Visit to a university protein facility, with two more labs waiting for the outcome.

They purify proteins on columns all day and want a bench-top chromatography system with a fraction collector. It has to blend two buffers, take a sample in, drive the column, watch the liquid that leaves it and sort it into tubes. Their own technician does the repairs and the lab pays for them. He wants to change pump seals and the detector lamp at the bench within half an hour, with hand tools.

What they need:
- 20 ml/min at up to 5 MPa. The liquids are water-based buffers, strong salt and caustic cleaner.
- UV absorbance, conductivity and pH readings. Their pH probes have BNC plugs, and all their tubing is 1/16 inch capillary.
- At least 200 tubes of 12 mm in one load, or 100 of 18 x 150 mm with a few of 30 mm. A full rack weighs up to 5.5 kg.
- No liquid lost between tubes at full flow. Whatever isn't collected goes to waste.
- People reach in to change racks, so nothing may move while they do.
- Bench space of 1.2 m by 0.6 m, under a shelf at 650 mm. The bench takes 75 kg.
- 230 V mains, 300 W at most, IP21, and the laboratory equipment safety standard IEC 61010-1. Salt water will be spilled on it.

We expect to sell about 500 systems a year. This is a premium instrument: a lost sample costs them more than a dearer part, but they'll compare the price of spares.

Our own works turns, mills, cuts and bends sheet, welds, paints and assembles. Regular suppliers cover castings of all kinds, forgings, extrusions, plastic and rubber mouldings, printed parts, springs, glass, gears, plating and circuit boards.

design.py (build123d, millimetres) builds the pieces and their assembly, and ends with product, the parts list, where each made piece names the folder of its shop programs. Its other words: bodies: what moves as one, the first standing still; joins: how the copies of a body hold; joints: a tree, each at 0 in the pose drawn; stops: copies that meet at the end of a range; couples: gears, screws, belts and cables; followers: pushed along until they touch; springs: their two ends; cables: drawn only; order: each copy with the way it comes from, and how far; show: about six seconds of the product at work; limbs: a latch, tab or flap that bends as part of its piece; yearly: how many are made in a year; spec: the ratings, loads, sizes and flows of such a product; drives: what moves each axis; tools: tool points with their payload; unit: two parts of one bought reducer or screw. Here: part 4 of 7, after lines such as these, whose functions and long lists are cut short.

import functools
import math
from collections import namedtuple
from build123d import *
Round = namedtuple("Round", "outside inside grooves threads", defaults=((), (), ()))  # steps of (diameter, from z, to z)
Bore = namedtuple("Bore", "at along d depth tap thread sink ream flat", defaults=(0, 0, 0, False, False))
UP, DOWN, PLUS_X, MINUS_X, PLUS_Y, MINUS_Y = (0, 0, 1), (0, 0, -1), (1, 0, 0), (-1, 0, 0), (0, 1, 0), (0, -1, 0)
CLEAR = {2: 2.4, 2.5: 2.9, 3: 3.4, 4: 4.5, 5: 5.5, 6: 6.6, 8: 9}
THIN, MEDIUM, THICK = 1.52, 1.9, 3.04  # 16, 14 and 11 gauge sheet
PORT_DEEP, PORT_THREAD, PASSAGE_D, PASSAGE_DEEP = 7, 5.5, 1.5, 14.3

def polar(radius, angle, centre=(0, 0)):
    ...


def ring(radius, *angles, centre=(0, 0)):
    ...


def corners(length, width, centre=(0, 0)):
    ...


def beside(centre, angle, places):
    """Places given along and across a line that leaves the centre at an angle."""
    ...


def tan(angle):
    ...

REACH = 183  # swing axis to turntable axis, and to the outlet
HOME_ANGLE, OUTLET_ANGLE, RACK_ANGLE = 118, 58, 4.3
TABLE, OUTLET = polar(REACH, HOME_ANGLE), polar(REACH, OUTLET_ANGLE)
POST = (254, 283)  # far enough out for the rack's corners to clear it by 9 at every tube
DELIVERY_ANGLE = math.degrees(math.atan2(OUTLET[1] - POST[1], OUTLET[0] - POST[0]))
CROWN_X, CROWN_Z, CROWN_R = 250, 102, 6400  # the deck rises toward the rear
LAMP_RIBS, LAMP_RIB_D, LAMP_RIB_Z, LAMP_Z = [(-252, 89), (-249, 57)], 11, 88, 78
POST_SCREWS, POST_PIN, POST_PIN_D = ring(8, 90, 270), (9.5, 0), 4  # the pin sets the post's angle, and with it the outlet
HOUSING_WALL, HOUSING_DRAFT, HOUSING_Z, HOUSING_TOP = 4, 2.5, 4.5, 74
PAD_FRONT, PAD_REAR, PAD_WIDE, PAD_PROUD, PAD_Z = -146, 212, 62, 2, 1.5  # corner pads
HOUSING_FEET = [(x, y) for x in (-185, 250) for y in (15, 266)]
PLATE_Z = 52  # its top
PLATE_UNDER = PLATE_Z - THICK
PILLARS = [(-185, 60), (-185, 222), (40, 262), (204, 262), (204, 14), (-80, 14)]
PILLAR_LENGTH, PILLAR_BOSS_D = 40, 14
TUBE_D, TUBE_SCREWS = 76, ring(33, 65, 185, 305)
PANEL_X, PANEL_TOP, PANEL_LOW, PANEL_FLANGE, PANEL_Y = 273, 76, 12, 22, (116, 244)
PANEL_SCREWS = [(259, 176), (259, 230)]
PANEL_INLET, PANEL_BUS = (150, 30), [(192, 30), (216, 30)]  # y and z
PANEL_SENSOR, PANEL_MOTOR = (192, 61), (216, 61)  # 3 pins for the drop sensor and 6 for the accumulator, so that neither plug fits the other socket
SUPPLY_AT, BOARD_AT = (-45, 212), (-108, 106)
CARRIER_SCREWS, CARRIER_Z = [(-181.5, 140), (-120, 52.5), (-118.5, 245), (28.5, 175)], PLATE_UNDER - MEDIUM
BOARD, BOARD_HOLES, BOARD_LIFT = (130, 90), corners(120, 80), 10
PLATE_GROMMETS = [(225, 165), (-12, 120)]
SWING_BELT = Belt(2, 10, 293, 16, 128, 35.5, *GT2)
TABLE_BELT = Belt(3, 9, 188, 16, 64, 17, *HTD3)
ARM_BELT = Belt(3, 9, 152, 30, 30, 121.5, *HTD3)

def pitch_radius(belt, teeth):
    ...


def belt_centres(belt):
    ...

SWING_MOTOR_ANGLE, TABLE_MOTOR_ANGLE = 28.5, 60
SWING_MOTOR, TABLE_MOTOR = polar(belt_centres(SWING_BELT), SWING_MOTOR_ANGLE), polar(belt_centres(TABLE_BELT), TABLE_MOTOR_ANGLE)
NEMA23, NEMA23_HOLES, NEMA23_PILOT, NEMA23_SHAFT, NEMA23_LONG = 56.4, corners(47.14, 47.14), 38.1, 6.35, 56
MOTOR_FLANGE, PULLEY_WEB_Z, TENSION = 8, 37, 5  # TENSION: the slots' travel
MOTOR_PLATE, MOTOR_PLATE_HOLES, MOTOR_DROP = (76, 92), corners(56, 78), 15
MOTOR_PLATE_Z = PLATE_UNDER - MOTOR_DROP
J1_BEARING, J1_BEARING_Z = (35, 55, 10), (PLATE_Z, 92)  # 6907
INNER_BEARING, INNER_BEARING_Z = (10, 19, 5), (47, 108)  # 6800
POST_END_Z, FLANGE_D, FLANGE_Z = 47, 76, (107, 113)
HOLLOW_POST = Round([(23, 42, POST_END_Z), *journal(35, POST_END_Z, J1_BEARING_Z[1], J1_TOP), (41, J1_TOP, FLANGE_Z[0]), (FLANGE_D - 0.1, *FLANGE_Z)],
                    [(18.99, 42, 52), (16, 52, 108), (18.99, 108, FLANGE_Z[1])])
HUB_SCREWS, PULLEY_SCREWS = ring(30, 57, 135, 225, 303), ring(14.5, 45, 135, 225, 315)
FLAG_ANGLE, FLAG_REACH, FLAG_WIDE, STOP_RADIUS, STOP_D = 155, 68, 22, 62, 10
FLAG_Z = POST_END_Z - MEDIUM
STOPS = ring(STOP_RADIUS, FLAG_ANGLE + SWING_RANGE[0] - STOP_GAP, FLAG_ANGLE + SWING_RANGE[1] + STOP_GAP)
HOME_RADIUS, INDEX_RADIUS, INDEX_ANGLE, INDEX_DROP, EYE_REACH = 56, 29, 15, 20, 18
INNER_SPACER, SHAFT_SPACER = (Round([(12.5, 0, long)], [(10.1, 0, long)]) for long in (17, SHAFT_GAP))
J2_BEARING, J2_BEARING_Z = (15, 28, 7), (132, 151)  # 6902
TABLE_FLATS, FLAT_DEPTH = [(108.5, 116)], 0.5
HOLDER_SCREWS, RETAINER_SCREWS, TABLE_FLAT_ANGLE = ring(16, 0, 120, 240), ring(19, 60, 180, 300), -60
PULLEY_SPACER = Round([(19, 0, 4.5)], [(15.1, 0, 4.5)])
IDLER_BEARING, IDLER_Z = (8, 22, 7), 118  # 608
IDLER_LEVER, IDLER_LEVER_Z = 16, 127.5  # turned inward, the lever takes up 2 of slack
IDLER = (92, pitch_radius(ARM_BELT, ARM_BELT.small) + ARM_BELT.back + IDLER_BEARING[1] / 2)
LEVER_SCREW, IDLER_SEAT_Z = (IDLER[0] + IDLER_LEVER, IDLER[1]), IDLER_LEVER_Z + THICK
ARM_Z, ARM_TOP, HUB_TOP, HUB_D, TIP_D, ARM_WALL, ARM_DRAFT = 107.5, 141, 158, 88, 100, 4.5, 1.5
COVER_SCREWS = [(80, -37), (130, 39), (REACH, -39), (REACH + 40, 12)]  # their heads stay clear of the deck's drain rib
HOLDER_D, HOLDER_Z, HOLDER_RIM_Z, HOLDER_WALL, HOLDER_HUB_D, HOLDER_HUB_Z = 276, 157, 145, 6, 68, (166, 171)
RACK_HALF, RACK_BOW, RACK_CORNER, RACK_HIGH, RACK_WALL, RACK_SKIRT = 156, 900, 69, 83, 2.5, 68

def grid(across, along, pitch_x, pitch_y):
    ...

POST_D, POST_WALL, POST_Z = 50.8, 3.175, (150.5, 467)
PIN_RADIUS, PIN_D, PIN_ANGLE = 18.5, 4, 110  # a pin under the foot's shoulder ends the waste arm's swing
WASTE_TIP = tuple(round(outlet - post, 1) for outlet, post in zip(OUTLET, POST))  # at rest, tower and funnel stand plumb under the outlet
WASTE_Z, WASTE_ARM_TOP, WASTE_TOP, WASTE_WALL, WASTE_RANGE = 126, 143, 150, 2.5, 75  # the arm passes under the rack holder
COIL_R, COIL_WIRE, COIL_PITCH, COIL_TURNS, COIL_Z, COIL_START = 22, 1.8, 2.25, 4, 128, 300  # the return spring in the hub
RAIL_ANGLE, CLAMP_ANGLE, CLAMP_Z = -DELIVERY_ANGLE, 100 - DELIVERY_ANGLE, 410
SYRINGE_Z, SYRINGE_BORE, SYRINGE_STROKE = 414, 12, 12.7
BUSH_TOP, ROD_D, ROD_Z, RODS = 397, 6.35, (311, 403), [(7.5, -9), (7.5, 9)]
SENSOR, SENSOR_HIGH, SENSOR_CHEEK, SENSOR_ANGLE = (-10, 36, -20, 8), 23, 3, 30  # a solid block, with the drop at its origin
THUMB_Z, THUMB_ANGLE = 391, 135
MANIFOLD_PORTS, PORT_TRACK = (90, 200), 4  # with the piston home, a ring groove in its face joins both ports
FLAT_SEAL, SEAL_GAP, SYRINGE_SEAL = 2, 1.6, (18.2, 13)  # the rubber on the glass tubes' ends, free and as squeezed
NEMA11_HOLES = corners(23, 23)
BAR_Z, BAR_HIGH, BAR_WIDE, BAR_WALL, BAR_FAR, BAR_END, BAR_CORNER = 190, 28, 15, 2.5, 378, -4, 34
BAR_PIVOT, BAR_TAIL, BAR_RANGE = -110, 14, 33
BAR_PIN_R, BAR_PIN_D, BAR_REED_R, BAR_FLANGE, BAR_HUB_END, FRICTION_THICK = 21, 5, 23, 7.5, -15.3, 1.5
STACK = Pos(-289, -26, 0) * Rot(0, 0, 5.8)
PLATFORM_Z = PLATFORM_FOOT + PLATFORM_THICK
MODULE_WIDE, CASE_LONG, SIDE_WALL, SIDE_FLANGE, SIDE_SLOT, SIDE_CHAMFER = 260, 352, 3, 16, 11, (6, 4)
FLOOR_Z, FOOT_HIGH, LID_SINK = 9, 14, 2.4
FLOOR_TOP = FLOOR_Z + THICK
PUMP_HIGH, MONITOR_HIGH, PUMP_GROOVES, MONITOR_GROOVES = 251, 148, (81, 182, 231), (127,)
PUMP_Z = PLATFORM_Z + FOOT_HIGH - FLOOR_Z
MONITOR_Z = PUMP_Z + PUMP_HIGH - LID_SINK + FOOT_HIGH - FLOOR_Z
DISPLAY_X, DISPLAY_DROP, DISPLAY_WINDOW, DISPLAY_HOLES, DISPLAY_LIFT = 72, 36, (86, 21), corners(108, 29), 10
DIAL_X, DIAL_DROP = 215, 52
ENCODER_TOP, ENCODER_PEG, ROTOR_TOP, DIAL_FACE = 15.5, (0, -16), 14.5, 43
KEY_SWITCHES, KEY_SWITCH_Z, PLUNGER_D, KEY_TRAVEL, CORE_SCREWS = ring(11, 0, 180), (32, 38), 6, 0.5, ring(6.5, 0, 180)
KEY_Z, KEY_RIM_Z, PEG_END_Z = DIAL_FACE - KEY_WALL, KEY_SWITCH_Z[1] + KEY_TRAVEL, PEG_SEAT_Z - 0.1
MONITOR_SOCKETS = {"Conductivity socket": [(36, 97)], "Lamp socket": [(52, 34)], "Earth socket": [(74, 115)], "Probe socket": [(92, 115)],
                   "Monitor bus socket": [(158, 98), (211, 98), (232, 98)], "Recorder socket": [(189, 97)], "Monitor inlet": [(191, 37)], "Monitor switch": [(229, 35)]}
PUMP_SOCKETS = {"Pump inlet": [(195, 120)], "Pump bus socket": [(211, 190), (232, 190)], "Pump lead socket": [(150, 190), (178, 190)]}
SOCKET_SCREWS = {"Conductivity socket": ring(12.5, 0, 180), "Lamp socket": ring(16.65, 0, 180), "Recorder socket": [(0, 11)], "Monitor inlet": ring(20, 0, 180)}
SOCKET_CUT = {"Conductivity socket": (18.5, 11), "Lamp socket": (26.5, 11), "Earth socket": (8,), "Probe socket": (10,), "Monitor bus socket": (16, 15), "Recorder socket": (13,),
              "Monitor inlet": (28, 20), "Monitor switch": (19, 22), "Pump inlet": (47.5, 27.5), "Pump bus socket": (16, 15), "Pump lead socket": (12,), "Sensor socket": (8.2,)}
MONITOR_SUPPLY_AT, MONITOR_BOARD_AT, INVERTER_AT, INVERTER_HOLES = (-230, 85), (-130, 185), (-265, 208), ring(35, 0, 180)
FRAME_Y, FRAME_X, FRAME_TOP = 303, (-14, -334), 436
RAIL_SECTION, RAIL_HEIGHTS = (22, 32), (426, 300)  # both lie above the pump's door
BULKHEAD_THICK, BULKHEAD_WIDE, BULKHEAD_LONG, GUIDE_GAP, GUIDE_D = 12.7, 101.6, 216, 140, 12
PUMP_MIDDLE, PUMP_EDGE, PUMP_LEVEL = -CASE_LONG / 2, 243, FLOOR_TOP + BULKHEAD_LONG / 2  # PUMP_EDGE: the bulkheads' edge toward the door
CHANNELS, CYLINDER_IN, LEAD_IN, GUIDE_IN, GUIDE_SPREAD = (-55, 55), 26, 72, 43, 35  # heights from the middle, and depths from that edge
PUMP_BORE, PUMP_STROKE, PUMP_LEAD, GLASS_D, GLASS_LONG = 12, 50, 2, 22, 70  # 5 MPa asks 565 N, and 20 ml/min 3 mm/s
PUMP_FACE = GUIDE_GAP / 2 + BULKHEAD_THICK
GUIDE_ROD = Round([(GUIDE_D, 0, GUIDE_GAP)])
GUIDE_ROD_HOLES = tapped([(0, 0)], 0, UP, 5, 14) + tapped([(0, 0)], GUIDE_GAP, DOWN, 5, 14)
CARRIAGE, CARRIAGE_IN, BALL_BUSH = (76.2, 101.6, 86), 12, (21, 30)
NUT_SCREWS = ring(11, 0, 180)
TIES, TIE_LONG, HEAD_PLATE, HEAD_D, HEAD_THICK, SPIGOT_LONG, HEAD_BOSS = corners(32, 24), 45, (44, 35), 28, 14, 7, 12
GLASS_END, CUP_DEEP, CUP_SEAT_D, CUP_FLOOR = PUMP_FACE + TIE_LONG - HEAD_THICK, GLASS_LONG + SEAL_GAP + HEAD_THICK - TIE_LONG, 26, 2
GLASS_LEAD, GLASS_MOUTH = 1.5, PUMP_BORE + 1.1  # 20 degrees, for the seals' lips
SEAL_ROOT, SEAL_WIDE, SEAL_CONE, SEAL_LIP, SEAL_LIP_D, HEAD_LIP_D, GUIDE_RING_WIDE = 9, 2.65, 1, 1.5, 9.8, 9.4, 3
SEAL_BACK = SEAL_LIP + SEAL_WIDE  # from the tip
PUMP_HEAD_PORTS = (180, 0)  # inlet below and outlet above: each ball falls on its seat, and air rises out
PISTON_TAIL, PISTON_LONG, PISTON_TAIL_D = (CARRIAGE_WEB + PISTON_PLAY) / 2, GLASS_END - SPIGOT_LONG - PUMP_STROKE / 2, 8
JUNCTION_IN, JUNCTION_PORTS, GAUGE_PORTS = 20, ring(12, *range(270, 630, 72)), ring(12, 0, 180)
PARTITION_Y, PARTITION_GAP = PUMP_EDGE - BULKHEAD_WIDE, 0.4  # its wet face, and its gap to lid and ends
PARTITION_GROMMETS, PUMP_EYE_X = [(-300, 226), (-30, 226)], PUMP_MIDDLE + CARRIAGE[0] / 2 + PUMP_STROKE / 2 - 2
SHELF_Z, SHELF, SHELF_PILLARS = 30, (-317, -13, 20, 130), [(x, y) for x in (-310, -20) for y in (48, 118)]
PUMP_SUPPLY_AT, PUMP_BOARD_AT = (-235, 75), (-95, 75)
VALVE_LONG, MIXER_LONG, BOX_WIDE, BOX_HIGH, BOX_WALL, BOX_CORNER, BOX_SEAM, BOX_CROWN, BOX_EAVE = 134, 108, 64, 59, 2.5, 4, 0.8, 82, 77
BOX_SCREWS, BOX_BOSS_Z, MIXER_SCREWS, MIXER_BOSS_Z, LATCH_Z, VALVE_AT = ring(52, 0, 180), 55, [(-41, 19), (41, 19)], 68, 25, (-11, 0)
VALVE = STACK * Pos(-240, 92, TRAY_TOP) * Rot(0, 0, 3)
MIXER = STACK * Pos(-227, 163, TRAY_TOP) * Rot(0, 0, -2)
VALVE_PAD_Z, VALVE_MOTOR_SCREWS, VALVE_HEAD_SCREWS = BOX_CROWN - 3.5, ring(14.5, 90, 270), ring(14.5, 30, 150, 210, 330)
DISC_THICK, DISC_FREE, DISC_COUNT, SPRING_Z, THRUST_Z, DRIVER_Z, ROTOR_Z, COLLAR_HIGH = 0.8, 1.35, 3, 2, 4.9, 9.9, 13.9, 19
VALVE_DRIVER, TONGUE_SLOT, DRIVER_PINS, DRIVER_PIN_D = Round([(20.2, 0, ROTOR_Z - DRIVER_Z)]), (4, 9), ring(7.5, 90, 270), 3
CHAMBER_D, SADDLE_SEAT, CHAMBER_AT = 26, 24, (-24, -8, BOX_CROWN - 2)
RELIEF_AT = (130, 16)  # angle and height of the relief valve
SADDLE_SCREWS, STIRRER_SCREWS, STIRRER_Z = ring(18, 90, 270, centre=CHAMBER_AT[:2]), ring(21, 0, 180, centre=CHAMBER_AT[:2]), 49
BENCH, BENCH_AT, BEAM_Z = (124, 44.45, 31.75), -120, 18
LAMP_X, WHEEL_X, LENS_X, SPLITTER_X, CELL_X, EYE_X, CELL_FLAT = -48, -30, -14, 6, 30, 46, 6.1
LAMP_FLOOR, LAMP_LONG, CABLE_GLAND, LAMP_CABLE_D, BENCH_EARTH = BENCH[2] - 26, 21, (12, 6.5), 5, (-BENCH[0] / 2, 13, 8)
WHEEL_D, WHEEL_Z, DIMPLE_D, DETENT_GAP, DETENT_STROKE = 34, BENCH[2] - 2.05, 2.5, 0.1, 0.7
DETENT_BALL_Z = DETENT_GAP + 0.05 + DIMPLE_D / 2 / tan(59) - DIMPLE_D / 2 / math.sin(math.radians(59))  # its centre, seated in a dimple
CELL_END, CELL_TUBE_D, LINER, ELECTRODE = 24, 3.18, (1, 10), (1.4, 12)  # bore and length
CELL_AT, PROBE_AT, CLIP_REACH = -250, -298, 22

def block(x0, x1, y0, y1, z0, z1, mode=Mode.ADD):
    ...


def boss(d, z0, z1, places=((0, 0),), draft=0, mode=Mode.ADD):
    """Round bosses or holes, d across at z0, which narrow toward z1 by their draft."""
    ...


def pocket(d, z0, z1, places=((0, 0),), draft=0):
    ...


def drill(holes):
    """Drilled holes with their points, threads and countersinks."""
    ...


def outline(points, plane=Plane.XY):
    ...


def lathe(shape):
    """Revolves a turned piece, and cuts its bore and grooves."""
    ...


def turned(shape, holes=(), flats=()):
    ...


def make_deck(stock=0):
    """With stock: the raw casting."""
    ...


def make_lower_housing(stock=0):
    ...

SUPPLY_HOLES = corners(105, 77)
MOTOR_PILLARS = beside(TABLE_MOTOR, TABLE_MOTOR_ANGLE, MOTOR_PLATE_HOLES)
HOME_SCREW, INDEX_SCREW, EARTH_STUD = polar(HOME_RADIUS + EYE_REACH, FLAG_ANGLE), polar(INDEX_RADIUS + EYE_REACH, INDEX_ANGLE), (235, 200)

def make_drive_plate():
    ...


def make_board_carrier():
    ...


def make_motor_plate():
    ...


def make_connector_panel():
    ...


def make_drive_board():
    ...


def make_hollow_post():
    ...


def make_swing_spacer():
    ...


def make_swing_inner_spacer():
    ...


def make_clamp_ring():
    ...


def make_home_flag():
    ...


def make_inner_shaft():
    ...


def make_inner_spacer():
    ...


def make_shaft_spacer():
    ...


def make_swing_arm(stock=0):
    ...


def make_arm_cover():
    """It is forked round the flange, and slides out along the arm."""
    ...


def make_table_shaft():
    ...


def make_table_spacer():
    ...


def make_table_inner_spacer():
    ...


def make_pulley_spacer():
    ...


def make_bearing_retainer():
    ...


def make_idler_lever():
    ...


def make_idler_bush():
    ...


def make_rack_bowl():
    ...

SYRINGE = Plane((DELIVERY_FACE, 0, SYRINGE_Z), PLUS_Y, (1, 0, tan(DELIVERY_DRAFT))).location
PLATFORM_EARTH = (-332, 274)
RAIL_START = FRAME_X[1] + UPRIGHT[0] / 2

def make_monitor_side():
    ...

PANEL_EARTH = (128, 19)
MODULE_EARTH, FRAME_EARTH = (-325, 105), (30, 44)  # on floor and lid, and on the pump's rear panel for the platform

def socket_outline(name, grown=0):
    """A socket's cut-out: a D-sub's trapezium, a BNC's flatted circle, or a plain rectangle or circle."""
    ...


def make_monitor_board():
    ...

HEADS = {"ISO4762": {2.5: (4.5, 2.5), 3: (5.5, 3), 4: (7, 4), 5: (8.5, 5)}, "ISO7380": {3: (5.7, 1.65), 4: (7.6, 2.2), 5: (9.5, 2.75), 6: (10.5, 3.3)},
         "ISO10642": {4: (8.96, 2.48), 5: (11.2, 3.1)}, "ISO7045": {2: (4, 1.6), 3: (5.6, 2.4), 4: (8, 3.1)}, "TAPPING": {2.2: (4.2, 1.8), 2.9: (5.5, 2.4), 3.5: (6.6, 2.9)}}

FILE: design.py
# Set screws, and the screws of turning parts, go in with thread locker.
FASTENERS = {
    "ISO4762 M2.5x8": ["Actuator screw"], "ISO4762 M3x8": ["Lever screw"], "ISO4762 M3x16": ["Pulley screw", "Idler screw"],
    "ISO4762 M3x20": ["Collar screw", "Valve screw"], "ISO4762 M3x25": ["Outlet screw"], "ISO4762 M4x8": ["Tie screw"], "ISO4762 M4x10": ["Tube screw", "Motor plate screw"],
    "ISO4762 M4x12": ["Frame screw"], "ISO4762 M4x20": ["Junction screw"], "ISO4762 M4x50": ["Bench screw"],
    "ISO4762 M5x10": ["Motor screw", "Rail stop"], "ISO4762 M5x20": ["Pump motor screw"], "ISO4762 M5x25": ["Post screw", "Guide screw"],
    "ISO4017 M3x6": ["Cover screw"], "ISO7380 M3x8": ["Retainer screw", "Bench lid screw"], "ISO7380 M4x8": ["Panel screw", "Shelf screw", "Clip screw", "Guard screw", "Earth screw"],
    "ISO7380 M4x10": ["Case screw", "Earth stud", "Nose screw"], "ISO7380 M4x12": ["Nut screw"],
    "ISO7380 M5x12": ["Housing screw", "Bulkhead screw", "Partition screw"], "ISO7380 M6x16": ["Leg screw"],
    "ISO10642 M4x10": ["Holder screw"], "ISO10642 M4x16": ["Rail screw"], "ISO10642 M5x12": ["Keeper screw"], "ISO10642 M5x16": ["Hub screw"], "ISO10642 M5x25": ["Upright screw"],
    "ISO7045 M2x4": ["Stirrer motor screw"], "ISO7045 M3x5": ["Supply screw", "Socket screw"],
    "ISO7045 M3x6": ["Board screw", "Display screw", "Carrier screw", "Floor screw"],
    "ISO7045 M3x8": ["Link screw", "Core screw"], "ISO7045 M3x10": ["Sensor screw"], "TAPPING 2.2x9.5": ["Blind screw"], "TAPPING 2.9x9.5": ["Stirrer screw", "Saddle screw"],
    "TAPPING 2.9x6.5": ["Chamber screw"], "TAPPING 2.9x22": ["Mixer screw"], "TAPPING 3.5x13": ["Bezel screw", "Box screw"],
    "ISO4026 M3x5": ["Motor set screw"], "ISO4026 M4x5": ["Set screw"], "ISO4026 M4x16": ["Post set screw"], "ISO4026 M6x6": ["Bench plug"],
    "ISO4032 M4": ["Earth nut", "Pillar nut", "Nose nut", "Shelf nut"], "ISO4032 M5": ["Stop nut"],
    "ISO4032 M6": ["Lift nut"], "ISO4035 M8": ["Pivot nut"], "ISO7040 M5": ["Keeper nut"], "CLINCH M4": ["Door nut"],
    "ROD M5x20": ["Piston stud"], "STANDOFF M3x10": ["Board standoff", "Display standoff"],
    "MAGNET 3x2": ["Bar magnet"], "MAGNET 6x3": ["Stirrer magnet"], "MAGNET 12x3": ["Rack magnet"], "FOOT 20x1.5": ["Collector foot"],
    "FOOT 20x2": ["Platform foot"], "FOOT 20x14": ["Module foot"]}
O_RINGS = {"Syringe O-ring": (9, 1.5), "Chamber O-ring": (11, 1.5), "Glass cushion": (17, FLAT_SEAL)}
GROOVED_PINS = {"Key pin": (6, 12), "Waste pin": (PIN_D, 10), "Bar pin": (BAR_PIN_D, 30), "Post pin": (POST_PIN_D, 12), "Driver pin": (DRIVER_PIN_D, 8)}
NUTS = {"ISO4032 M4": (7, 3.2, 0), "ISO4032 M5": (8, 4.7, 0), "ISO4032 M6": (10, 5.2, 0), "ISO4035 M8": (13, 4, 0), "ISO7040 M5": (8, 4.7, 1.5)}  # flats, height, nylon ring
STANDARD = {name: code for code, names in FASTENERS.items() for name in names}


def stepped(*steps, bore=0):
    """A round part from steps of (diameter, from z, to z)."""
    with BuildPart() as part:
        for d, z0, z1 in steps:
            boss(d, z0, z1)
        if bore:
            pocket(bore, steps[0][1], steps[-1][2])
    return part.part


def hexagon(flats, z0, z1, mode=Mode.ADD):
    with BuildSketch(Plane.XY.offset(z0)) as shape:
        RegularPolygon(flats / 2, 6, major_radius=False)
    extrude(shape.sketch, z1 - z0, mode=mode)


def headed_screw(kind, d, length):
    (head, high), r = HEADS[kind][d], d / 2
    crown = {"ISO4762": [(head / 2, 0), (head / 2, high * 0.9), (head / 2 - high / 10, high)], "ISO10642": [(head / 2, 0)],
             "ISO7380": [(head / 2, 0), (head / 2, high * 0.15), (head * 0.42, high * 0.55), (head * 0.2, high)]}.get(kind,
                 [(head / 2, 0), (head / 2, high * 0.45), (head * 0.3, high)])
    top, tip = crown[-1][1], (0.1 * d, 0.8 * d) if kind == "TAPPING" else (0.38 * d, 0.12 * d)
    with BuildPart() as part:
        revolve(outline([(0, -length), (tip[0], -length), (r, tip[1] - length), (r, 0 if top else -high), *crown, (0, top)], Plane.XZ), Axis.Z)
        hexagon(d * (0.78 if kind == "ISO4762" else 0.6), top - high * 0.55, top, Mode.SUBTRACT)
    return part.part


def hexagon_nut(size, flats, high, collar):
    with BuildPart() as nut:
        hexagon(flats, 0, high)
        if collar:
            boss(flats - 0.5, high, high + collar, draft=20)
        pocket(size, 0, high + collar)
    return nut.part


def hexagon_bolt(size, length):
    with BuildPart() as bolt:
        hexagon({3: 5.5, 4: 7}[size], 0, {3: 2, 4: 2.8}[size])
        boss(size, 0, -length)
    return bolt.part


def o_ring(name):
    bore, cord = O_RINGS[name]
    with BuildPart() as part:
        Torus((bore + cord) / 2, cord / 2)
    return part.part


def grooved_pin(name):
    """Its three ridges stand 0.2 over the drilled hole; they are drawn as a plain oversize"""
    d, length = GROOVED_PINS[name]
    with BuildPart() as pin:
        boss(d + 0.04, 0, length)
        chamfer(pin.edges().filter_by(GeomType.CIRCLE), d / 10)
    return pin.part


@functools.cache
def standard(name):
    kind, size = STANDARD[name].split()
    if STANDARD[name] in NUTS:
        return hexagon_nut(int(size[1:]), *NUTS[STANDARD[name]])
    d, length = map(float, size.lstrip("M").split("x"))
    if kind in HEADS:
        return headed_screw(kind, d, length)
    if kind == "ISO4017":
        return hexagon_bolt(d, length)
    with BuildPart() as part:
        if kind == "FOOT":
            boss(d, 0, -length, draft=math.degrees(math.atan(0.08 * d / length)))
        elif kind == "STANDOFF":
            add(stepped((4.2, 0, length), bore=d))
        else:
            boss(d, 0, -length if kind in ("ISO4026", "ROD") else length)
        if kind == "ISO4026":
            hexagon(d / 2, -d / 2, 0, Mode.SUBTRACT)
    return part.part


def inner_ring(size):
    bore, outside, wide = size
    return turned(Round([(bore + 0.32 * (outside - bore), 0, wide)], [(bore, 0, wide)]))


def outer_ring(size):
    bore, outside, wide = size
    return turned(Round([(outside, 0, wide)], [(bore + 0.32 * (outside - bore) + 0.2, 0, wide)]))


def standoff(size, length, stud):
    """It stands on z = 0 with its stud down."""
    with BuildPart() as part:
        hexagon({3: 5.5, 4: 7, 5: 8}[size], 0, length)
        boss(size, 0, -stud)
        pocket(size, length, length - 2.3 * size)
    return part.part


def knurled(d, z0, z1, grooves):
    boss(d, z0, z1)
    pocket(0.5, z0, z1, ring(d / 2, *range(0, 360, 360 // grooves)))


def thumb_screw(size, length):
    with BuildPart() as part:
        add(stepped((size, -length, 0), (2 * size, 0, 1.5 * size)))
        knurled(4 * size, 1.5 * size, 2.4 * size, 30)
    return part.part


def make_shoulder_screw():
    with BuildPart() as part:
        add(stepped((8, -13, 0), (10, 0, 25), (16, 25, 32)))
        hexagon(5, 28, 32, Mode.SUBTRACT)
    return part.part


def ferrule():
    """The threaded end of a fitting, seated in its port, whose mouth lies on z = 0."""
    boss(6, 1, -5)
    boss(4.8, -5, -PORT_DEEP)


def make_fitting():
    """A finger-tight M6 fitting for 1/16 inch capillary."""
    with BuildPart() as part:
        ferrule()
        knurled(9, 1, 8, 12)
        pocket(1.7, -PORT_DEEP, 8)
    return part.part


def make_cell_fitting():
    """The same with a hexagon, since it squeezes the cell's tubes."""
    with BuildPart() as part:
        ferrule()
        hexagon(8, 1, 8)
        pocket(1.7, -PORT_DEEP, 8)
    return part.part


def make_glass_cylinder():
    """Its wet end lies on z = 0."""
    dry = GLASS_LEAD - GLASS_LONG
    return turned(Round([(GLASS_D, -GLASS_LONG, 0)], [((GLASS_MOUTH, PUMP_BORE), -GLASS_LONG, dry), (PUMP_BORE, dry, -GLASS_LEAD), ((PUMP_BORE, GLASS_MOUTH), -GLASS_LEAD, 0)]))


def make_cable_gland():
    with BuildPart() as gland:
        boss(CABLE_GLAND[0], 0, -CABLE_GLAND[1])
        hexagon(14, 0, 3)
        boss(CABLE_GLAND[0], 3, 7)
        hexagon(14, 7, 14)
        boss(13, 14, 17, draft=35)
        pocket(LAMP_CABLE_D, -CABLE_GLAND[1], 17)
    return gland.part


def make_key_screw():
    with BuildPart() as screw:
        add(stepped((2.2, -6, 0), (6, 0, 0.6), (4.2, 0.6, 1.7)))
        hexagon(1.5, 0.7, 1.7, Mode.SUBTRACT)
    return screw.part


def ported_block(ports):
    with BuildPart() as part:
        boss(36, 0, 12)
        boss(8, 12, 20, ports)
        pocket(1.7, 6, 20, ports)
        pocket(CLEAR[4], 0, 12)
    return part.part


def make_guide_ring():
    with BuildPart() as part:
        boss(PUMP_BORE - 0.04, 0, GUIDE_RING_WIDE - 0.1)
        pocket(SEAL_ROOT, 0, GUIDE_RING_WIDE)
        block(-0.25, 0.25, 0, PUMP_BORE, 0, GUIDE_RING_WIDE, Mode.SUBTRACT)
    return part.part


def make_lip_seal():
    """As fitted, with its spring's groove toward the liquid on +z."""
    wide, middle = SEAL_WIDE - 0.1, (PUMP_BORE + SEAL_ROOT) / 4
    with BuildPart() as seal:
        revolve(outline([(SEAL_ROOT / 2, 0), (PUMP_BORE / 2, 0), (PUMP_BORE / 2, wide), (middle + 0.35, wide), (middle + 0.35, 1), (middle - 0.35, 1),
                         (middle - 0.35, wide), (SEAL_ROOT / 2, wide)], Plane.XZ), Axis.Z)
    return seal.part


def make_ball_bush():
    with BuildPart() as bush:
        lathe(Round([(BALL_BUSH[0], 0, BALL_BUSH[1])], [(GUIDE_D + 0.01, 0, BALL_BUSH[1])], [(BALL_BUSH[0] - 1, z, z + 1.3) for z in (3.5, BALL_BUSH[1] - 4.8)]))
    return bush.part


def make_inverter():
    with BuildPart() as case:
        block(-40, 40, -15, 15, 0, 20)
        pocket(3, 0, 4, INVERTER_HOLES)
    return case.part


def make_hose_coupling():
    with BuildPart() as elbow:
        add(stepped((9, -8, 0), (13, 0, 14), (11, 14, 17), (14, 17, 37)))
        with Locations(facing((0, 0, 30), MINUS_Y)):
            boss(11, 0, 16)
            pocket(5, 0, 16)
        pocket(6, -8, 33)
    return elbow.part


def grommet(thick):
    return stepped((22, -1.5, 0), (20, 0, thick), (22, thick, thick + 1.5), bore=15)


def make_sheet_bush():
    return stepped((4.9, -THIN, 0), (7, 0, 3), bore=3.4)


def make_guide_rod():
    return turned(GUIDE_ROD, GUIDE_ROD_HOLES)


def make_relief_valve():
    """Drawn shut."""
    with BuildPart() as part:
        ferrule()
        hexagon(10, 1, 16)
        pocket(1.7, 8, 16)
    return part.part


def make_check_valve():
    with BuildPart() as part:
        ferrule()
        hexagon(10, 1, 16)
        pocket(1.7, -PORT_DEEP, 16)
    return part.part


def make_disc_spring(high):
    """As squeezed."""
    with BuildPart() as part:
        revolve(outline([(10, 0), (10, DISC_THICK), (5.1, high), (5.1, high - DISC_THICK)], Plane.XZ), Axis.Z)
    return part.part


def make_earth_tag():
    with BuildPart() as part:
        boss(8, 0, EARTH_TAG)
        block(0, 16, -2, 2, 0, EARTH_TAG)
        pocket(4.3, 0, EARTH_TAG)
    return part.part


def make_probe_holder():
    """The pH probe goes in from above; the liquid enters below and leaves at the side."""
    with BuildPart() as part:
        add(stepped((26, -22, 17), (22, 17, 27)))
        boss(9, -22, -30)
        with Locations(facing((0, 0, -14), PLUS_Y)):
            boss(9, 0, 21)
            pocket(1.7, 5, 21)
        pocket(1.7, -30, -18)
        pocket(12.2, -18, 27)
    return part.part


def make_cell_clip():
    with BuildPart() as part:
        boss(28, -6, 6)
        block(-28, 0, -14, -12, -6, 6)
        pocket(26, -6, 6)
        drill([Bore((-CLIP_REACH, -12, 0), MINUS_Y, CLEAR[4], 3)])
    return part.part


def stepper(length):
    """The flange's face lies on z = 0, and the leads leave toward -y."""
    with BuildPart() as case:
        block(-NEMA23 / 2, NEMA23 / 2, -NEMA23 / 2, NEMA23 / 2, -length, 0)
        chamfer(case.edges().filter_by(Axis.Z), 3)
        for x, y in corners(NEMA23, NEMA23):
            block(x - 9.4, x + 9.4, y - 9.4, y + 9.4, -length, -MOTOR_FLANGE, Mode.SUBTRACT)
        boss(NEMA23_PILOT, 0, 1.6)
        block(-6, 6, -NEMA23 / 2 - 3, 0, 4 - length, 10 - length)
        pocket(10.1, 1.6, -length + 3)
        pocket(5, 0, -MOTOR_FLANGE, NEMA23_HOLES)
    return case.part


def make_stepper_shaft():
    with BuildPart() as shaft:
        add(stepped((10, 3.1 - NEMA23_LONG, 1), (NEMA23_SHAFT, 1, 21)))
        block(NEMA23_SHAFT / 2 - FLAT_DEPTH, 4, -4, 4, 6, 21, Mode.SUBTRACT)
    return shaft.part


def make_lead_nut():
    with BuildPart() as nut:
        add(stepped((14.4, -20, 0), (30, 0, 4), bore=10.1))
        pocket(CLEAR[4], 0, 4, NUT_SCREWS)
    return nut.part


def make_actuator():
    """A captive linear stepper; z as in the accumulator."""
    with BuildPart() as case:
        block(-14, 14, -14, 14, -98, -66)
        chamfer(case.edges().filter_by(Axis.Z), 1)
        boss(15, -66, -46)
        pocket(8.1, -58 - SYRINGE_STROKE, -50)
        pocket(5.1, -50, -46)
        pocket(2.5, -66, -71, NEMA11_HOLES)
    return case.part

def make_valve_motor():
    with BuildPart() as case:
        add(stepped((31, -62, -28), (37, -28, 0), (12, 0, 5)))
        pocket(6.1, 5, -20)
        pocket(3, 0, -7, VALVE_MOTOR_SCREWS)
    return case.part


def make_valve_shaft():
    with BuildPart() as shaft:
        boss(6, -19.9, 17)
        for side in (-1, 1):
            block(-4, 4, side * 3.98 - 2, side * 3.98 + 2, 11.5, 17, Mode.SUBTRACT)
    return shaft.part


def make_stirrer_motor():
    with BuildPart() as case:
        add(stepped((24.4, -19, 0), (6.2, 0, 1.5)))
        pocket(2.05, 1.5, -15)
        pocket(2, 0, -3.5, ring(8.5, 90, 270))
    return case.part


def belt_slope(belt):
    return math.asin((pitch_radius(belt, belt.large) - pitch_radius(belt, belt.small)) / belt_centres(belt))


def belt_point(belt, s, h):
    """s clockwise along the loop from the top of the large pulley, h outside the pitch line. The small pulley lies toward +x."""
    a, centres = belt_slope(belt), belt_centres(belt)
    run, turn, x = centres * math.cos(a), math.pi / 2 - a, 0
    for r, next_r, wrap in ((belt.large, belt.small, math.pi - 2 * a), (belt.small, belt.large, math.pi + 2 * a + 1)):
        r, next_r = pitch_radius(belt, r), pitch_radius(belt, next_r)
        if s < run:
            return x + (r + h) * math.cos(turn) + s * math.sin(turn), (r + h) * math.sin(turn) - s * math.cos(turn)
        s, x = s - run, centres - x
        if s < next_r * wrap:
            return polar(next_r + h, math.degrees(turn - s / next_r), (x, 0))
        s, turn = s - next_r * wrap, turn - wrap


def timing_belt(belt):
    half = [(u, -belt.land - depth) for u, depth in belt.tooth]
    inside = [belt_point(belt, (k + 0.5) * belt.pitch + u, h) for k in range(belt.teeth) for u, h in [(-u, h) for u, h in half[::-1]] + half]
    angle, centres = 90 - math.degrees(belt_slope(belt)), belt_centres(belt)
    large, small = (pitch_radius(belt, teeth) + belt.back for teeth in (belt.large, belt.small))
    with BuildPart() as part:
        with BuildSketch():
            with BuildLine():
                far, near = ThreePointArc(*ring(small, angle, 0, -angle, centre=(centres, 0))), ThreePointArc(*ring(large, angle, 180, -angle))
                Line(near @ 0, far @ 0)
                Line(near @ 1, far @ 1)
            make_face()
            add(outline(inside), mode=Mode.SUBTRACT)
        extrude(amount=belt.width / 2, both=True)
    return part.part


def pulley_teeth(belt, small, turned_by):
    """The toothed rim about z = 0, with its grooves under the belt's teeth. turned_by: the belt's direction, seen from the pulley."""
    teeth, a = belt.small if small else belt.large, belt_slope(belt)
    r = pitch_radius(belt, teeth)
    first = turned_by + math.degrees(math.pi / 2 - a - (belt.pitch / 2 - small * belt_centres(belt) * math.cos(a)) / r)
    (tip, deep), _, (root, _) = belt.tooth
    groove = [(-root - 0.05, 0), (-tip - 0.25, deep + 0.05), (tip + 0.25, deep + 0.05), (root + 0.05, 0)]
    points = [polar(r - belt.land - depth, first + 360 * k / teeth + math.degrees(u / r)) for k in range(teeth) for u, depth in groove]
    extrude(outline(points), belt.width / 2 + 0.65, both=True)
    return r


def pulley(belt, small, turned_by, bore, hub, screw, side=1):
    """A flanged pulley with a set screw along x. Its hub lies above; for side -1 it lies below, and the top has no flange, so that it slides into its belt."""
    face = belt.width / 2 + 0.65
    with BuildPart() as part:
        r = pulley_teeth(belt, small, turned_by)
        for s in {-1, side}:
            boss(2 * r + 3.2, s * face, s * (face + 0.85))
        boss(hub, side * face, side * (face + 7.85))
        pocket(bore, -face - 8, face + 8)
        with Locations(Plane((0, 0, side * set_screw_height(belt, screw)), z_dir=PLUS_X)):
            pocket(screw, 0, hub)
    return part.part


def set_screw_height(belt, screw):
    return belt.width / 2 + 1 + screw


def make_swing_pulley():
    """It is bolted through its web."""
    with BuildPart() as part:
        pulley_teeth(SWING_BELT, False, SWING_MOTOR_ANGLE - HOME_ANGLE)
        boss(44, 0, FLAG_Z - SWING_BELT.z)
        pocket(68, -6, PULLEY_WEB_Z - SWING_BELT.z)
        pocket(HOLLOW_POST.outside[0][0] + 0.02, -6, 12)
        pocket(3.2, -6, 12, PULLEY_SCREWS)
    return part.part


def make_supply():
    with BuildPart() as supply:
        block(-64.5, 47.5, -48.5, 48.5, 0, 30)
        block(47.5, 64.5, -48.5, 48.5, 0, 3.5)
        block(47.5, 62.5, -34, 34, 0, 17)  # terminals
        pocket(5, 30, 28, beside((-8.5, 0), 0, grid(8, 6, 12, 14)))
        pocket(3, 0, 3.4, SUPPLY_HOLES)
    return supply.part


def make_eye():
    """A reflective sensor that looks down beside its screw."""
    with BuildPart() as eye:
        block(-EYE_REACH - 4, 4, -4, 4, 0, 5)
        pocket(3.2, 0, 5)
        pocket(4, 0, 1, [(-EYE_REACH, 0)])
    return eye.part


def make_display():
    with BuildPart() as display:
        block(-58, 58, -18.5, 18.5, 0, 1.6)
        block(-49, 49, -13.5, 13.5, 1.6, 8.4)
        block(-41.5, 41.5, -9.3, 9.3, 8, 8.4, Mode.SUBTRACT)
        pocket(3.3, 0, 1.6, DISPLAY_HOLES)
    return display.part


def make_encoder():
    with BuildPart() as stator:
        add(stepped((40, THIN, THIN + 6), (26, THIN + 6, ENCODER_TOP), bore=20))
        boss(3, THIN, 0.2, [ENCODER_PEG])
    return stator.part


def make_key_switch():
    low, top = KEY_SWITCH_Z
    with BuildPart() as case:
        boss(10, low, top)
        pocket(7.05, top - 2.5 - KEY_TRAVEL, top - 1)
        pocket(PLUNGER_D + 0.05, top - 1, top)
    return case.part


def make_key_plunger():
    top = KEY_SWITCH_Z[1]
    return stepped((7, top - 2.5, top - 1), (PLUNGER_D, top - 1, KEY_Z))


def make_ball_plunger():
    """The body's end lies on z = 0."""
    with BuildPart() as body:
        boss(4, 0, -9)
        pocket(DIMPLE_D + 0.1, 0, DETENT_BALL_Z - DIMPLE_D / 2 - DETENT_STROKE)
        block(-2, 2, -0.3, 0.3, -9, -8.3, Mode.SUBTRACT)
    return body.part


def panel_socket(name):
    """The panel's face lies on z = 0. It is screwed on from inside by its ears, or snaps in from outside."""
    cut, ears = SOCKET_CUT[name], SOCKET_SCREWS.get(name, [])
    with BuildPart() as socket:
        for grown, z0, z1, mode in ((-0.05 if ears else 1.6, 0, 2.5, Mode.ADD), (-0.05, -16, 0, Mode.ADD), (0.4, -THIN - 1.5, -THIN, Mode.ADD), (-1.2, -8, 2.5, Mode.SUBTRACT)):
            if name in ("Pump lead socket", "Sensor socket") and mode == Mode.SUBTRACT:
                z0 = -16
            extrude(Pos(0, 0, z0) * socket_outline(name, grown), z1 - z0, dir=UP, mode=mode)
        for x, y in ears:
            with BuildSketch(Plane.XY.offset(-THIN)):
                with Locations((x * 0.9, y * 0.9)):
                    SlotCenterToCenter(math.hypot(x, y) / 5, 7, rotation=90 if y > 1 else 0)
            extrude(amount=-3)
            pocket(3, -THIN, -THIN - 3, [(x, y)])
        if name == "Monitor switch":
            block(-7.5, 7.5, -9, 9, -8, 5)  # rocker
        if name == "Pump inlet":
            block(3, cut[0] / 2 - 1, -12.6, 12.6, -8, 4)  # fuse drawer and rocker
    return socket.part


def make_lamp():
    with BuildPart() as lamp:
        add(stepped((5.05, -9, 0), (7, 0, 3)))
        fillet(lamp.edges().group_by(Axis.Z)[-1], 2.5)
    return lamp.part


def make_splitter():
    with BuildPart() as glass:
        block(-7, 7, -2, 2, 0, 12)
    return glass.part


def make_flow_cell():
    with BuildPart() as cell:
        add(stepped((12, -8, 1), (13.9, 1, BENCH[2] + THIN), (18, BENCH[2] + THIN, BENCH[2] + 10), bore=1.7))
        block(-7, 7, CELL_FLAT, 7, 1, BENCH[2] + THIN, Mode.SUBTRACT)
    return cell.part


def make_cell_nut():
    with BuildPart() as nut:
        knurled(19, -7, 0, 24)
        pocket(12, -7, 0)
    return nut.part


# ---- Where the pieces stand
def facing(at, z, x=None):
    return Plane(at, x_dir=x, z_dir=z).location


def aimed(at, along):
    """The place of a screw that goes in along a direction."""
    return facing(at, [-v for v in along])


def seats(frame, places, z, along=DOWN):
    return [frame * aimed((x, y, z), along) for x, y in places]


def spot(frame, x=0, y=0, z=0):
    return [round(v, 3) for v in (frame * Pos(x, y, z)).position]


def way(frame, direction=UP):
    return [round(v, 5) for v in (frame * Pos(direction)).position - frame.position]


def set_screw(frame, belt, bore, size, side=1):
    return frame * aimed((bore / 2 - FLAT_DEPTH + 5, 0, side * set_screw_height(belt, size)), MINUS_X)


BASE, ARM, FLIP = Location(), Rot(0, 0, HOME_ANGLE), Rot(180, 0, 0)
TIP, RACK = ARM * Pos(REACH, 0, 0), Pos(*TABLE, 0) * Rot(0, 0, RACK_ANGLE)
SPINDLE = RACK * Rot(0, 0, TABLE_FLAT_ANGLE)
RACKS = [RACK * Pos(0, 0, HOLDER_Z + k * RACK_HIGH) for k in (0, 1)]
MOTOR_AXES = [Pos(*SWING_MOTOR, 0) * Rot(0, 0, SWING_MOTOR_ANGLE), Pos(*TABLE_MOTOR, 0) * Rot(0, 0, TABLE_MOTOR_ANGLE)]
MOTOR_FACES = [axis * Pos(0, 0, z) * FLIP for axis, z in zip(MOTOR_AXES, (PLATE_Z, MOTOR_PLATE_Z))]
MOTOR_PULLEYS = [axis * Pos(0, 0, belt.z) for axis, belt in zip(MOTOR_AXES, (SWING_BELT, TABLE_BELT))]
INNER_PULLEY, HUB_PULLEY, TIP_PULLEY = ARM * Pos(0, 0, TABLE_BELT.z), ARM * Pos(0, 0, ARM_BELT.z), SPINDLE * Pos(0, 0, ARM_BELT.z)
EYES = [Pos(*HOME_SCREW, PLATE_Z) * Rot(0, 0, FLAG_ANGLE), Pos(*INDEX_SCREW, PLATE_UNDER - INDEX_DROP - 5) * Rot(0, 0, INDEX_ANGLE)]
COLUMN = Pos(*POST, 0)
COIL = COLUMN * Pos(0, 0, COIL_Z) * Rot(0, 0, COIL_START)
TOWER = COLUMN * Pos(*WASTE_TIP, WASTE_ARM_TOP)
HOSE_END = facing((287, -2, CROWN_Z + 7), MINUS_Y, PLUS_X)
DELIVERY = COLUMN * Rot(0, 0, DELIVERY_ANGLE)
ACCUMULATOR = DELIVERY * SYRINGE
SLEEVE = Pos(*OUTLET, 0)
DROP_SENSOR = SLEEVE * Pos(0, 0, ROD_Z[0] - THIN - SENSOR_HIGH) * Rot(0, 0, SENSOR_ANGLE)
MANIFOLD_FITTINGS = [ACCUMULATOR * facing((*polar(18, a), 7), (*polar(1, a), 0)) for a in MANIFOLD_PORTS]
LIFT_SCREW = DELIVERY * facing((*polar(POST_D / 2 + 16, CLAMP_ANGLE), CLAMP_Z), (*polar(1, CLAMP_ANGLE), 0))
SLEEVE_SCREW = SLEEVE * facing((*polar(ROD_D / 2 + 25, THUMB_ANGLE, RODS[1]), THUMB_Z), (*polar(1, THUMB_ANGLE), 0))
BAR_AXIS = facing((BAR_PIVOT, BAR_FAR, BAR_Z), PLUS_Y, PLUS_X)

MODULES, MODULE_HIGH = [STACK * Pos(0, 0, z) for z in (PUMP_Z, MONITOR_Z)], (PUMP_HIGH, MONITOR_HIGH)
PUMP, MONITOR = MODULES
FRONTS = [module * facing((0, 0, 0), PLUS_X, PLUS_Y) for module in MODULES]
REARS = [module * facing((-CASE_LONG, MODULE_WIDE, 0), MINUS_X, MINUS_Y) for module in MODULES]
SIDES = [facing((-CASE_LONG, 0, 0), PLUS_X, PLUS_Y), facing((0, MODULE_WIDE, 0), MINUS_X, MINUS_Y)]
DISPLAYS = [front * Pos(DISPLAY_X, high - DISPLAY_DROP, 0) for front, high in zip(FRONTS, MODULE_HIGH)]
DIALS = [front * Pos(DIAL_X, high - DIAL_DROP, 0) for front, high in zip(FRONTS, MODULE_HIGH)]
DIAL_KEYS = [dial * Rot(0, 0, turn) for dial in DIALS for turn in (0, 180)]
BULKHEADS = [PUMP * facing((PUMP_MIDDLE + side * GUIDE_GAP / 2, PUMP_EDGE, PUMP_LEVEL), (side, 0, 0), (0, 0, side)) for side in (-1, 1)]
PUMPS = [PUMP * facing((PUMP_MIDDLE, PUMP_EDGE, PUMP_LEVEL + z), PLUS_X, UP) for z in CHANNELS]
CYLINDERS = [pump * Pos(0, CYLINDER_IN, 0) * turn for pump in PUMPS for turn in (BASE, FLIP)]
PUMP_MOTORS = [pump * Pos(0, LEAD_IN, -PUMP_FACE) * Rot(0, 0, 90) for pump in PUMPS]
CHECK_VALVES = [cylinder * facing((*polar(HEAD_D / 2, a), GLASS_END + HEAD_THICK / 2), (*polar(1, a), 0)) for cylinder in CYLINDERS for a in PUMP_HEAD_PORTS]
LIP_SEALS = [cylinder * place for cylinder in CYLINDERS for place in (Pos(0, 0, PISTON_LONG - SEAL_BACK), Pos(0, 0, GLASS_END - SPIGOT_LONG + SEAL_BACK) * FLIP)]
GAUGE, JUNCTION = [side * Pos(0, JUNCTION_IN, BULKHEAD_THICK) for side in BULKHEADS]
PARTITION = PUMP * facing((0, PARTITION_Y, 0), MINUS_Y, PLUS_X)
PUMP_EYES = [PARTITION * Pos(PUMP_EYE_X - EYE_REACH, PUMP_LEVEL + z, THICK) * Rot(0, 0, 180) for z in CHANNELS]
DOOR_PLACE = PUMP * facing((0, MODULE_WIDE, 0), PLUS_Y, MINUS_X)
GUARD = PUMP * facing((PUMP_MIDDLE, PUMP_EDGE + THIN, PUMP_LEVEL), MINUS_Y, UP)
SHELF_PLACE = PUMP * Pos(0, 0, FLOOR_TOP + SHELF_Z)
CARRIERS = [(Pos(0, 0, CARRIER_Z), MEDIUM, 0), (SHELF_PLACE, MEDIUM, 180), (MONITOR * Pos(0, 0, FLOOR_Z), THICK, 0)]  # the sheets under supplies and boards
SUPPLIES = [sheet * Pos(*at, thick) * Rot(0, 0, turn) for (sheet, thick, turn), at in zip(CARRIERS, (SUPPLY_AT, PUMP_SUPPLY_AT, MONITOR_SUPPLY_AT))]
BOARDS = [sheet * Pos(*at, BOARD_LIFT) * Rot(0, 0, turn) for (sheet, _, turn), at in zip(CARRIERS, (BOARD_AT, PUMP_BOARD_AT, MONITOR_BOARD_AT))]
INVERTER = MONITOR * Pos(*INVERTER_AT, FLOOR_TOP)
# Each earth tag lies on a serrated washer, on metal that is masked from paint; so are the sides' ends and the lower housing's seats, which their screws bond.
EARTHS = [Pos(*EARTH_STUD, PLATE_Z) * Rot(0, 0, 180)] + [module * Pos(*MODULE_EARTH, FLOOR_TOP) * Rot(0, 0, 90) for module in MODULES]
EARTHS += [rear * Pos(*PANEL_EARTH, 0) * FLIP * Rot(0, 0, -90) for rear in REARS]
EARTHS += [module * Pos(*MODULE_EARTH, high - LID_SINK - MEDIUM) * FLIP * Rot(0, 0, -90) for module, high in zip(MODULES, MODULE_HIGH)]
EARTHS += [REARS[0] * Pos(*FRAME_EARTH, THIN) * Rot(0, 0, 180)]
EARTH_SHEETS, EARTH_WASHER, EARTH_TAG = [THICK] * 3 + [THIN] * 2 + [MEDIUM] * 2 + [THIN], 0.5, 0.8
SOCKETS = {name: [facing((PANEL_X, y, z), PLUS_X, PLUS_Y) for y, z in places]
           for name, places in (("Pump inlet", [PANEL_INLET]), ("Pump bus socket", PANEL_BUS), ("Pump lead socket", [PANEL_MOTOR]), ("Sensor socket", [PANEL_SENSOR]))}
for rear, sockets in zip(REARS, (PUMP_SOCKETS, MONITOR_SOCKETS)):
    for name, places in sockets.items():
        SOCKETS[name] = SOCKETS.get(name, []) + [rear * Pos(x, y, THIN) for x, y in places]
FRAME_RAILS = [STACK * facing((RAIL_START, FRAME_Y, z), PLUS_X, PLUS_Y) for z in RAIL_HEIGHTS]
LATCHES = [box * Pos(long / 2 - (BOX_HIGH - LATCH_Z) * tan(1), 0, LATCH_Z) * Rot(0, 1, 0) for box, long in ((VALVE, VALVE_LONG), (MIXER * Rot(0, 0, 180), MIXER_LONG))]
VALVE_TOP = VALVE * Pos(*VALVE_AT, BOX_CROWN)
STIRRER = MIXER * Pos(*CHAMBER_AT[:2], STIRRER_Z - THIN)
CHAMBER_PLACE = MIXER * facing(CHAMBER_AT, PLUS_X, PLUS_Y)
HOOK_Y, HOOK_Z = FRAME_Y + RAIL_SECTION[0] / 2, RAIL_HEIGHTS[1] - 9.5
OPTICS = STACK * Pos(BENCH_AT, HOOK_Y + BENCH[1] / 2, HOOK_Z - 6)
BEAM = OPTICS * facing((0, 0, BEAM_Z), PLUS_X, PLUS_Y)
# Platform and bench take their tags under screws; the frame's screws bond uprights and rails to both.
BONDS = [STACK * Pos(*PLATFORM_EARTH, PLATFORM_Z) * Rot(0, 0, 180), OPTICS * facing(BENCH_EARTH, MINUS_X, UP)]
CELL, PROBE = [STACK * Pos(x + CLIP_REACH, HOOK_Y + 14, HOOK_Z) for x in (CELL_AT, PROBE_AT)]
WHEEL = OPTICS * facing((WHEEL_X, 0, WHEEL_Z), PLUS_X, PLUS_Y)
DETENT = OPTICS * Pos(WHEEL_X, 0, WHEEL_Z - WHEEL_D / 2 - DETENT_GAP)
CELL_FITTINGS = [CELL * turn * Pos(0, 0, CELL_END) for turn in (BASE, FLIP)]
CHAMBER_FITTINGS = [CHAMBER_PLACE * turn * Pos(0, 0, 28) for turn in (BASE, FLIP)]
RELIEF = CHAMBER_PLACE * facing((*polar(CHAMBER_D / 2, RELIEF_AT[0]), RELIEF_AT[1]), (*polar(1, RELIEF_AT[0]), 0))
FITTINGS = [*MANIFOLD_FITTINGS, DROP_SENSOR * Pos(0, 0, SENSOR_HIGH), *CHAMBER_FITTINGS]

if __name__ == "__main__":
    bowl, board, motor, monitor_side = make_rack_bowl(), make_drive_board(), stepper(NEMA23_LONG), make_monitor_side()
    disc_high = (THRUST_Z - SPRING_Z) / DISC_COUNT
    assembly = Compound(children=[
        # Collector: base
        BASE * make_deck(),  # Deck-1
        BASE * make_lower_housing(),  # Lower housing-1
        *[p * standard("Collector foot") for p in seats(BASE, HOUSING_FEET, PAD_Z)],  # Collector foot
        *[p * standard("Housing screw") for p in seats(BASE, PILLARS, HOUSING_Z, UP)],  # Housing screw
        *[p * standoff(5, PILLAR_LENGTH, 10) for p in seats(BASE, PILLARS, PLATE_UNDER, UP)],  # Pillar
        Pos(0, 0, PLATE_UNDER) * make_drive_plate(),  # Drive plate-1
        *[p * standard("Tube screw") for p in seats(BASE, TUBE_SCREWS, PLATE_UNDER, UP)],  # Tube screw
        *[p * grommet(THICK) for p in seats(BASE, PLATE_GROMMETS, PLATE_UNDER) + seats(PARTITION, PARTITION_GROMMETS, 0)],  # Grommet
        *[p * stepped((5, -9, 0), (STOP_D, 0, 10)) for p in seats(BASE, STOPS, PLATE_UNDER, UP)],  # Swing stop
        *[p * standard("Stop nut") for p in seats(BASE, STOPS, PLATE_Z)],  # Stop nut
        *[p * standoff(4, MOTOR_DROP, 8) for p in seats(BASE, MOTOR_PILLARS, PLATE_UNDER, UP)],  # Motor pillar
        *[p * standard("Pillar nut") for p in seats(BASE, MOTOR_PILLARS, PLATE_Z)],  # Pillar nut
        MOTOR_AXES[1] * Pos(0, 0, MOTOR_PLATE_Z - THICK) * make_motor_plate(),  # Motor plate-1
        *[p * standard("Motor plate screw") for p in seats(BASE, MOTOR_PILLARS, MOTOR_PLATE_Z - THICK, UP)],  # Motor plate screw
        *[p * motor for p in MOTOR_FACES],  # Stepper
        *[p * make_stepper_shaft() for p in MOTOR_FACES],  # Stepper shaft
        *[p * standard("Motor screw") for face in MOTOR_FACES for p in seats(face, NEMA23_HOLES, THICK)],  # Motor screw
        MOTOR_PULLEYS[0] * pulley(SWING_BELT, True, 0, NEMA23_SHAFT, 16, 3),  # Swing motor pulley-1
        MOTOR_PULLEYS[1] * pulley(TABLE_BELT, True, 0, NEMA23_SHAFT, 16, 3),  # Table motor pulley-1
        *[set_screw(p, belt, NEMA23_SHAFT, 3) * standard("Motor set screw") for p, belt in zip(MOTOR_PULLEYS, (SWING_BELT, TABLE_BELT))],  # Motor set screw
        Rot(0, 0, SWING_MOTOR_ANGLE) * Pos(0, 0, SWING_BELT.z) * timing_belt(SWING_BELT),  # Swing belt-1
        Rot(0, 0, TABLE_MOTOR_ANGLE) * Pos(0, 0, TABLE_BELT.z) * timing_belt(TABLE_BELT),  # Table belt-1
        *[p * make_eye() for p in EYES + PUMP_EYES],  # Optical sensor
        aimed((*INDEX_SCREW, PLATE_UNDER), UP) * standoff(3, INDEX_DROP, 6),  # Sensor pillar-1
        *[p * standard("Sensor screw") for p in (EYES[0] * Pos(0, 0, 5), EYES[1] * FLIP, *[eye * Pos(0, 0, 5) for eye in PUMP_EYES])],  # Sensor screw
        facing((PANEL_X, 0, PANEL_LOW), MINUS_X, UP) * make_connector_panel(),  # Connector panel-1
        *[p * standard("Panel screw") for p in seats(BASE, PANEL_SCREWS, PANEL_TOP - THIN, UP)],  # Panel screw
        *[facing((x - LAMP_RIB_D / 2 + 0.3, y, LAMP_Z), MINUS_X) * make_lamp() for x, y in LAMP_RIBS],  # Indicator lamp
        # Supplies, boards and sockets of collector, pump and monitor
        Pos(0, 0, CARRIER_Z) * make_board_carrier(),  # Board carrier-1
        *[p * standard("Carrier screw") for p in seats(BASE, CARRIER_SCREWS, CARRIER_Z, UP)],  # Carrier screw
        *[p * make_supply() for p in SUPPLIES],  # Power supply
        *[p * standard("Supply screw") for supply in SUPPLIES[:2] for p in seats(supply, SUPPLY_HOLES, -MEDIUM, UP)],  # Supply screw
        *[p * standard("Floor screw") for p in seats(SUPPLIES[2], SUPPLY_HOLES, -THICK, UP) + seats(INVERTER, INVERTER_HOLES, -THICK, UP)],  # Floor screw
        INVERTER * make_inverter(),  # Lamp inverter-1
        *[p * board for p in BOARDS[:2]],  # Drive board
        BOARDS[2] * make_monitor_board(),  # Monitor board-1
        *[p * standard("Board standoff") for place in BOARDS for p in seats(place, BOARD_HOLES, -BOARD_LIFT)],  # Board standoff
        *[p * standard("Board screw") for place in BOARDS for p in seats(place, BOARD_HOLES, 1.6)],  # Board screw
        *[p * stepped((8, 0, EARTH_WASHER), bore=4.3) for p in EARTHS + BONDS],  # Earth washer
        *[p * Pos(0, 0, EARTH_WASHER) * make_earth_tag() for p in EARTHS + BONDS],  # Earth tag
        *[p * aimed((0, 0, -thick), UP) * standard("Earth stud") for p, thick in zip(EARTHS, EARTH_SHEETS)],  # Earth stud
        *[p * Pos(0, 0, EARTH_WASHER + EARTH_TAG) * standard("Earth nut") for p in EARTHS],  # Earth nut
        *[p * Pos(0, 0, EARTH_WASHER + EARTH_TAG) * standard("Earth screw") for p in BONDS],  # Earth screw
        *[p * panel_socket("Pump inlet") for p in SOCKETS["Pump inlet"]],  # Pump inlet
        *[p * panel_socket("Pump bus socket") for p in SOCKETS["Pump bus socket"]],  # Pump bus socket
        *[p * panel_socket("Pump lead socket") for p in SOCKETS["Pump lead socket"]],  # Pump lead socket
        *[p * panel_socket("Sensor socket") for p in SOCKETS["Sensor socket"]],  # Sensor socket
        *[p * panel_socket("Monitor inlet") for p in SOCKETS["Monitor inlet"]],  # Monitor inlet
        *[p * panel_socket("Monitor switch") for p in SOCKETS["Monitor switch"]],  # Monitor switch
        *[p * panel_socket("Monitor bus socket") for p in SOCKETS["Monitor bus socket"]],  # Monitor bus socket
        *[p * panel_socket("Conductivity socket") for p in SOCKETS["Conductivity socket"]],  # Conductivity socket
        *[p * panel_socket("Lamp socket") for p in SOCKETS["Lamp socket"]],  # Lamp socket
        *[p * panel_socket("Earth socket") for p in SOCKETS["Earth socket"]],  # Earth socket
        *[p * panel_socket("Probe socket") for p in SOCKETS["Probe socket"]],  # Probe socket
        *[p * panel_socket("Recorder socket") for p in SOCKETS["Recorder socket"]],  # Recorder socket
        *[p * standard("Socket screw") for name, ears in SOCKET_SCREWS.items() for p in seats(SOCKETS[name][0], ears, 0)],  # Socket screw
        # Swing axis
        *[Pos(0, 0, z) * outer_ring(J1_BEARING) for z in J1_BEARING_Z],  # Swing outer ring
        *[Pos(0, 0, z) * inner_ring(J1_BEARING) for z in J1_BEARING_Z],  # Swing inner ring

        Pos(0, 0, PLATE_Z + J1_BEARING[2]) * make_swing_spacer(),  # Swing spacer-1
        Pos(0, 0, PLATE_Z + J1_BEARING[2]) * make_swing_inner_spacer(),  # Swing inner spacer-1
        ARM * make_hollow_post(),  # Hollow post-1
        Pos(0, 0, PLATE_Z - 0.5) * stepped((41, 0, 0.5), bore=35.4),  # Preload washer-1
        Pos(0, 0, POST_END_Z) * make_clamp_ring(),  # Clamp ring-1
        ARM * Pos(0, 0, FLAG_Z) * make_home_flag(),  # Home flag-1
        ARM * Pos(0, 0, SWING_BELT.z) * make_swing_pulley(),  # Swing pulley-1
        *[p * standard("Pulley screw") for p in seats(ARM, PULLEY_SCREWS, PULLEY_WEB_Z, UP)],  # Pulley screw
        ARM * make_swing_arm(),  # Swing arm-1
        *[p * standard("Hub screw") for p in seats(ARM, HUB_SCREWS, FLANGE_Z[0], UP)],  # Hub screw
        ARM * Pos(0, 0, ARM_Z - THIN) * make_arm_cover(),  # Arm cover-1
        *[p * standard("Cover screw") for p in seats(ARM, COVER_SCREWS, ARM_Z - THIN, UP)],  # Cover screw
        # Turntable drive
        *[Pos(0, 0, z) * outer_ring(INNER_BEARING) for z in INNER_BEARING_Z],  # Shaft outer ring
        *[Pos(0, 0, z) * inner_ring(INNER_BEARING) for z in INNER_BEARING_Z],  # Shaft inner ring
        Pos(0, 0, INNER_BEARING_Z[0] + INNER_BEARING[2]) * make_shaft_spacer(),  # Shaft spacer-1
        ARM * make_inner_shaft(),  # Inner shaft-1
        Pos(0, 0, INNER_BEARING_Z[0] - INNER_SPACER.outside[0][2]) * make_inner_spacer(),  # Inner spacer-1
        INNER_PULLEY * pulley(TABLE_BELT, False, TABLE_MOTOR_ANGLE - HOME_ANGLE, 10, 20, 4),  # Inner pulley-1
        HUB_PULLEY * pulley(ARM_BELT, False, 0, 10, 20, 4),  # Hub pulley-1
        TIP_PULLEY * pulley(ARM_BELT, True, HOME_ANGLE - RACK_ANGLE - TABLE_FLAT_ANGLE, 15, 25, 4, -1),  # Tip pulley-1
        *[set_screw(p, ARM_BELT, bore, 4, side) * standard("Set screw") for p, bore, side in ((INNER_PULLEY, 10, 1), (HUB_PULLEY, 10, 1), (TIP_PULLEY, 15, -1))],  # Set screw
        HUB_PULLEY * timing_belt(ARM_BELT),  # Arm belt-1
        ARM * Pos(*IDLER, IDLER_LEVER_Z) * make_idler_lever(),  # Idler lever-1
        ARM * aimed((*LEVER_SCREW, IDLER_LEVER_Z), UP) * standard("Lever screw"),  # Lever screw-1
        ARM * Pos(*IDLER, IDLER_Z) * make_idler_bush(),  # Idler bush-1
        ARM * Pos(*IDLER, IDLER_Z) * inner_ring(IDLER_BEARING),  # Idler inner ring-1
        ARM * Pos(*IDLER, IDLER_Z) * outer_ring(IDLER_BEARING),  # Idler outer ring-1
        ARM * Pos(*IDLER, IDLER_Z - 0.8) * stepped((9, 0, 0.8), bore=3.2),  # Idler washer-1
        ARM * aimed((*IDLER, IDLER_Z - 0.8), UP) * standard("Idler screw"),  # Idler screw-1
        *[TIP * Pos(0, 0, z) * outer_ring(J2_BEARING) for z in J2_BEARING_Z],  # Table outer ring
        *[TIP * Pos(0, 0, z) * inner_ring(J2_BEARING) for z in J2_BEARING_Z],  # Table inner ring
        TIP * Pos(0, 0, J2_BEARING_Z[0] + J2_BEARING[2]) * make_table_spacer(),  # Table spacer-1
        TIP * Pos(0, 0, J2_BEARING_Z[0] + J2_BEARING[2]) * make_table_inner_spacer(),  # Table inner spacer-1
        TIP * Pos(0, 0, J2_BEARING_Z[0] - MEDIUM) * make_bearing_retainer(),  # Bearing retainer-1
        *[p * standard("Retainer screw") for p in seats(TIP, RETAINER_SCREWS, J2_BEARING_Z[0] - MEDIUM, UP)],  # Retainer screw
        SPINDLE * make_table_shaft(),  # Table shaft-1
        TIP * Pos(0, 0, J2_BEARING_Z[0] - PULLEY_SPACER.outside[0][2]) * make_pulley_spacer(),  # Pulley spacer-1
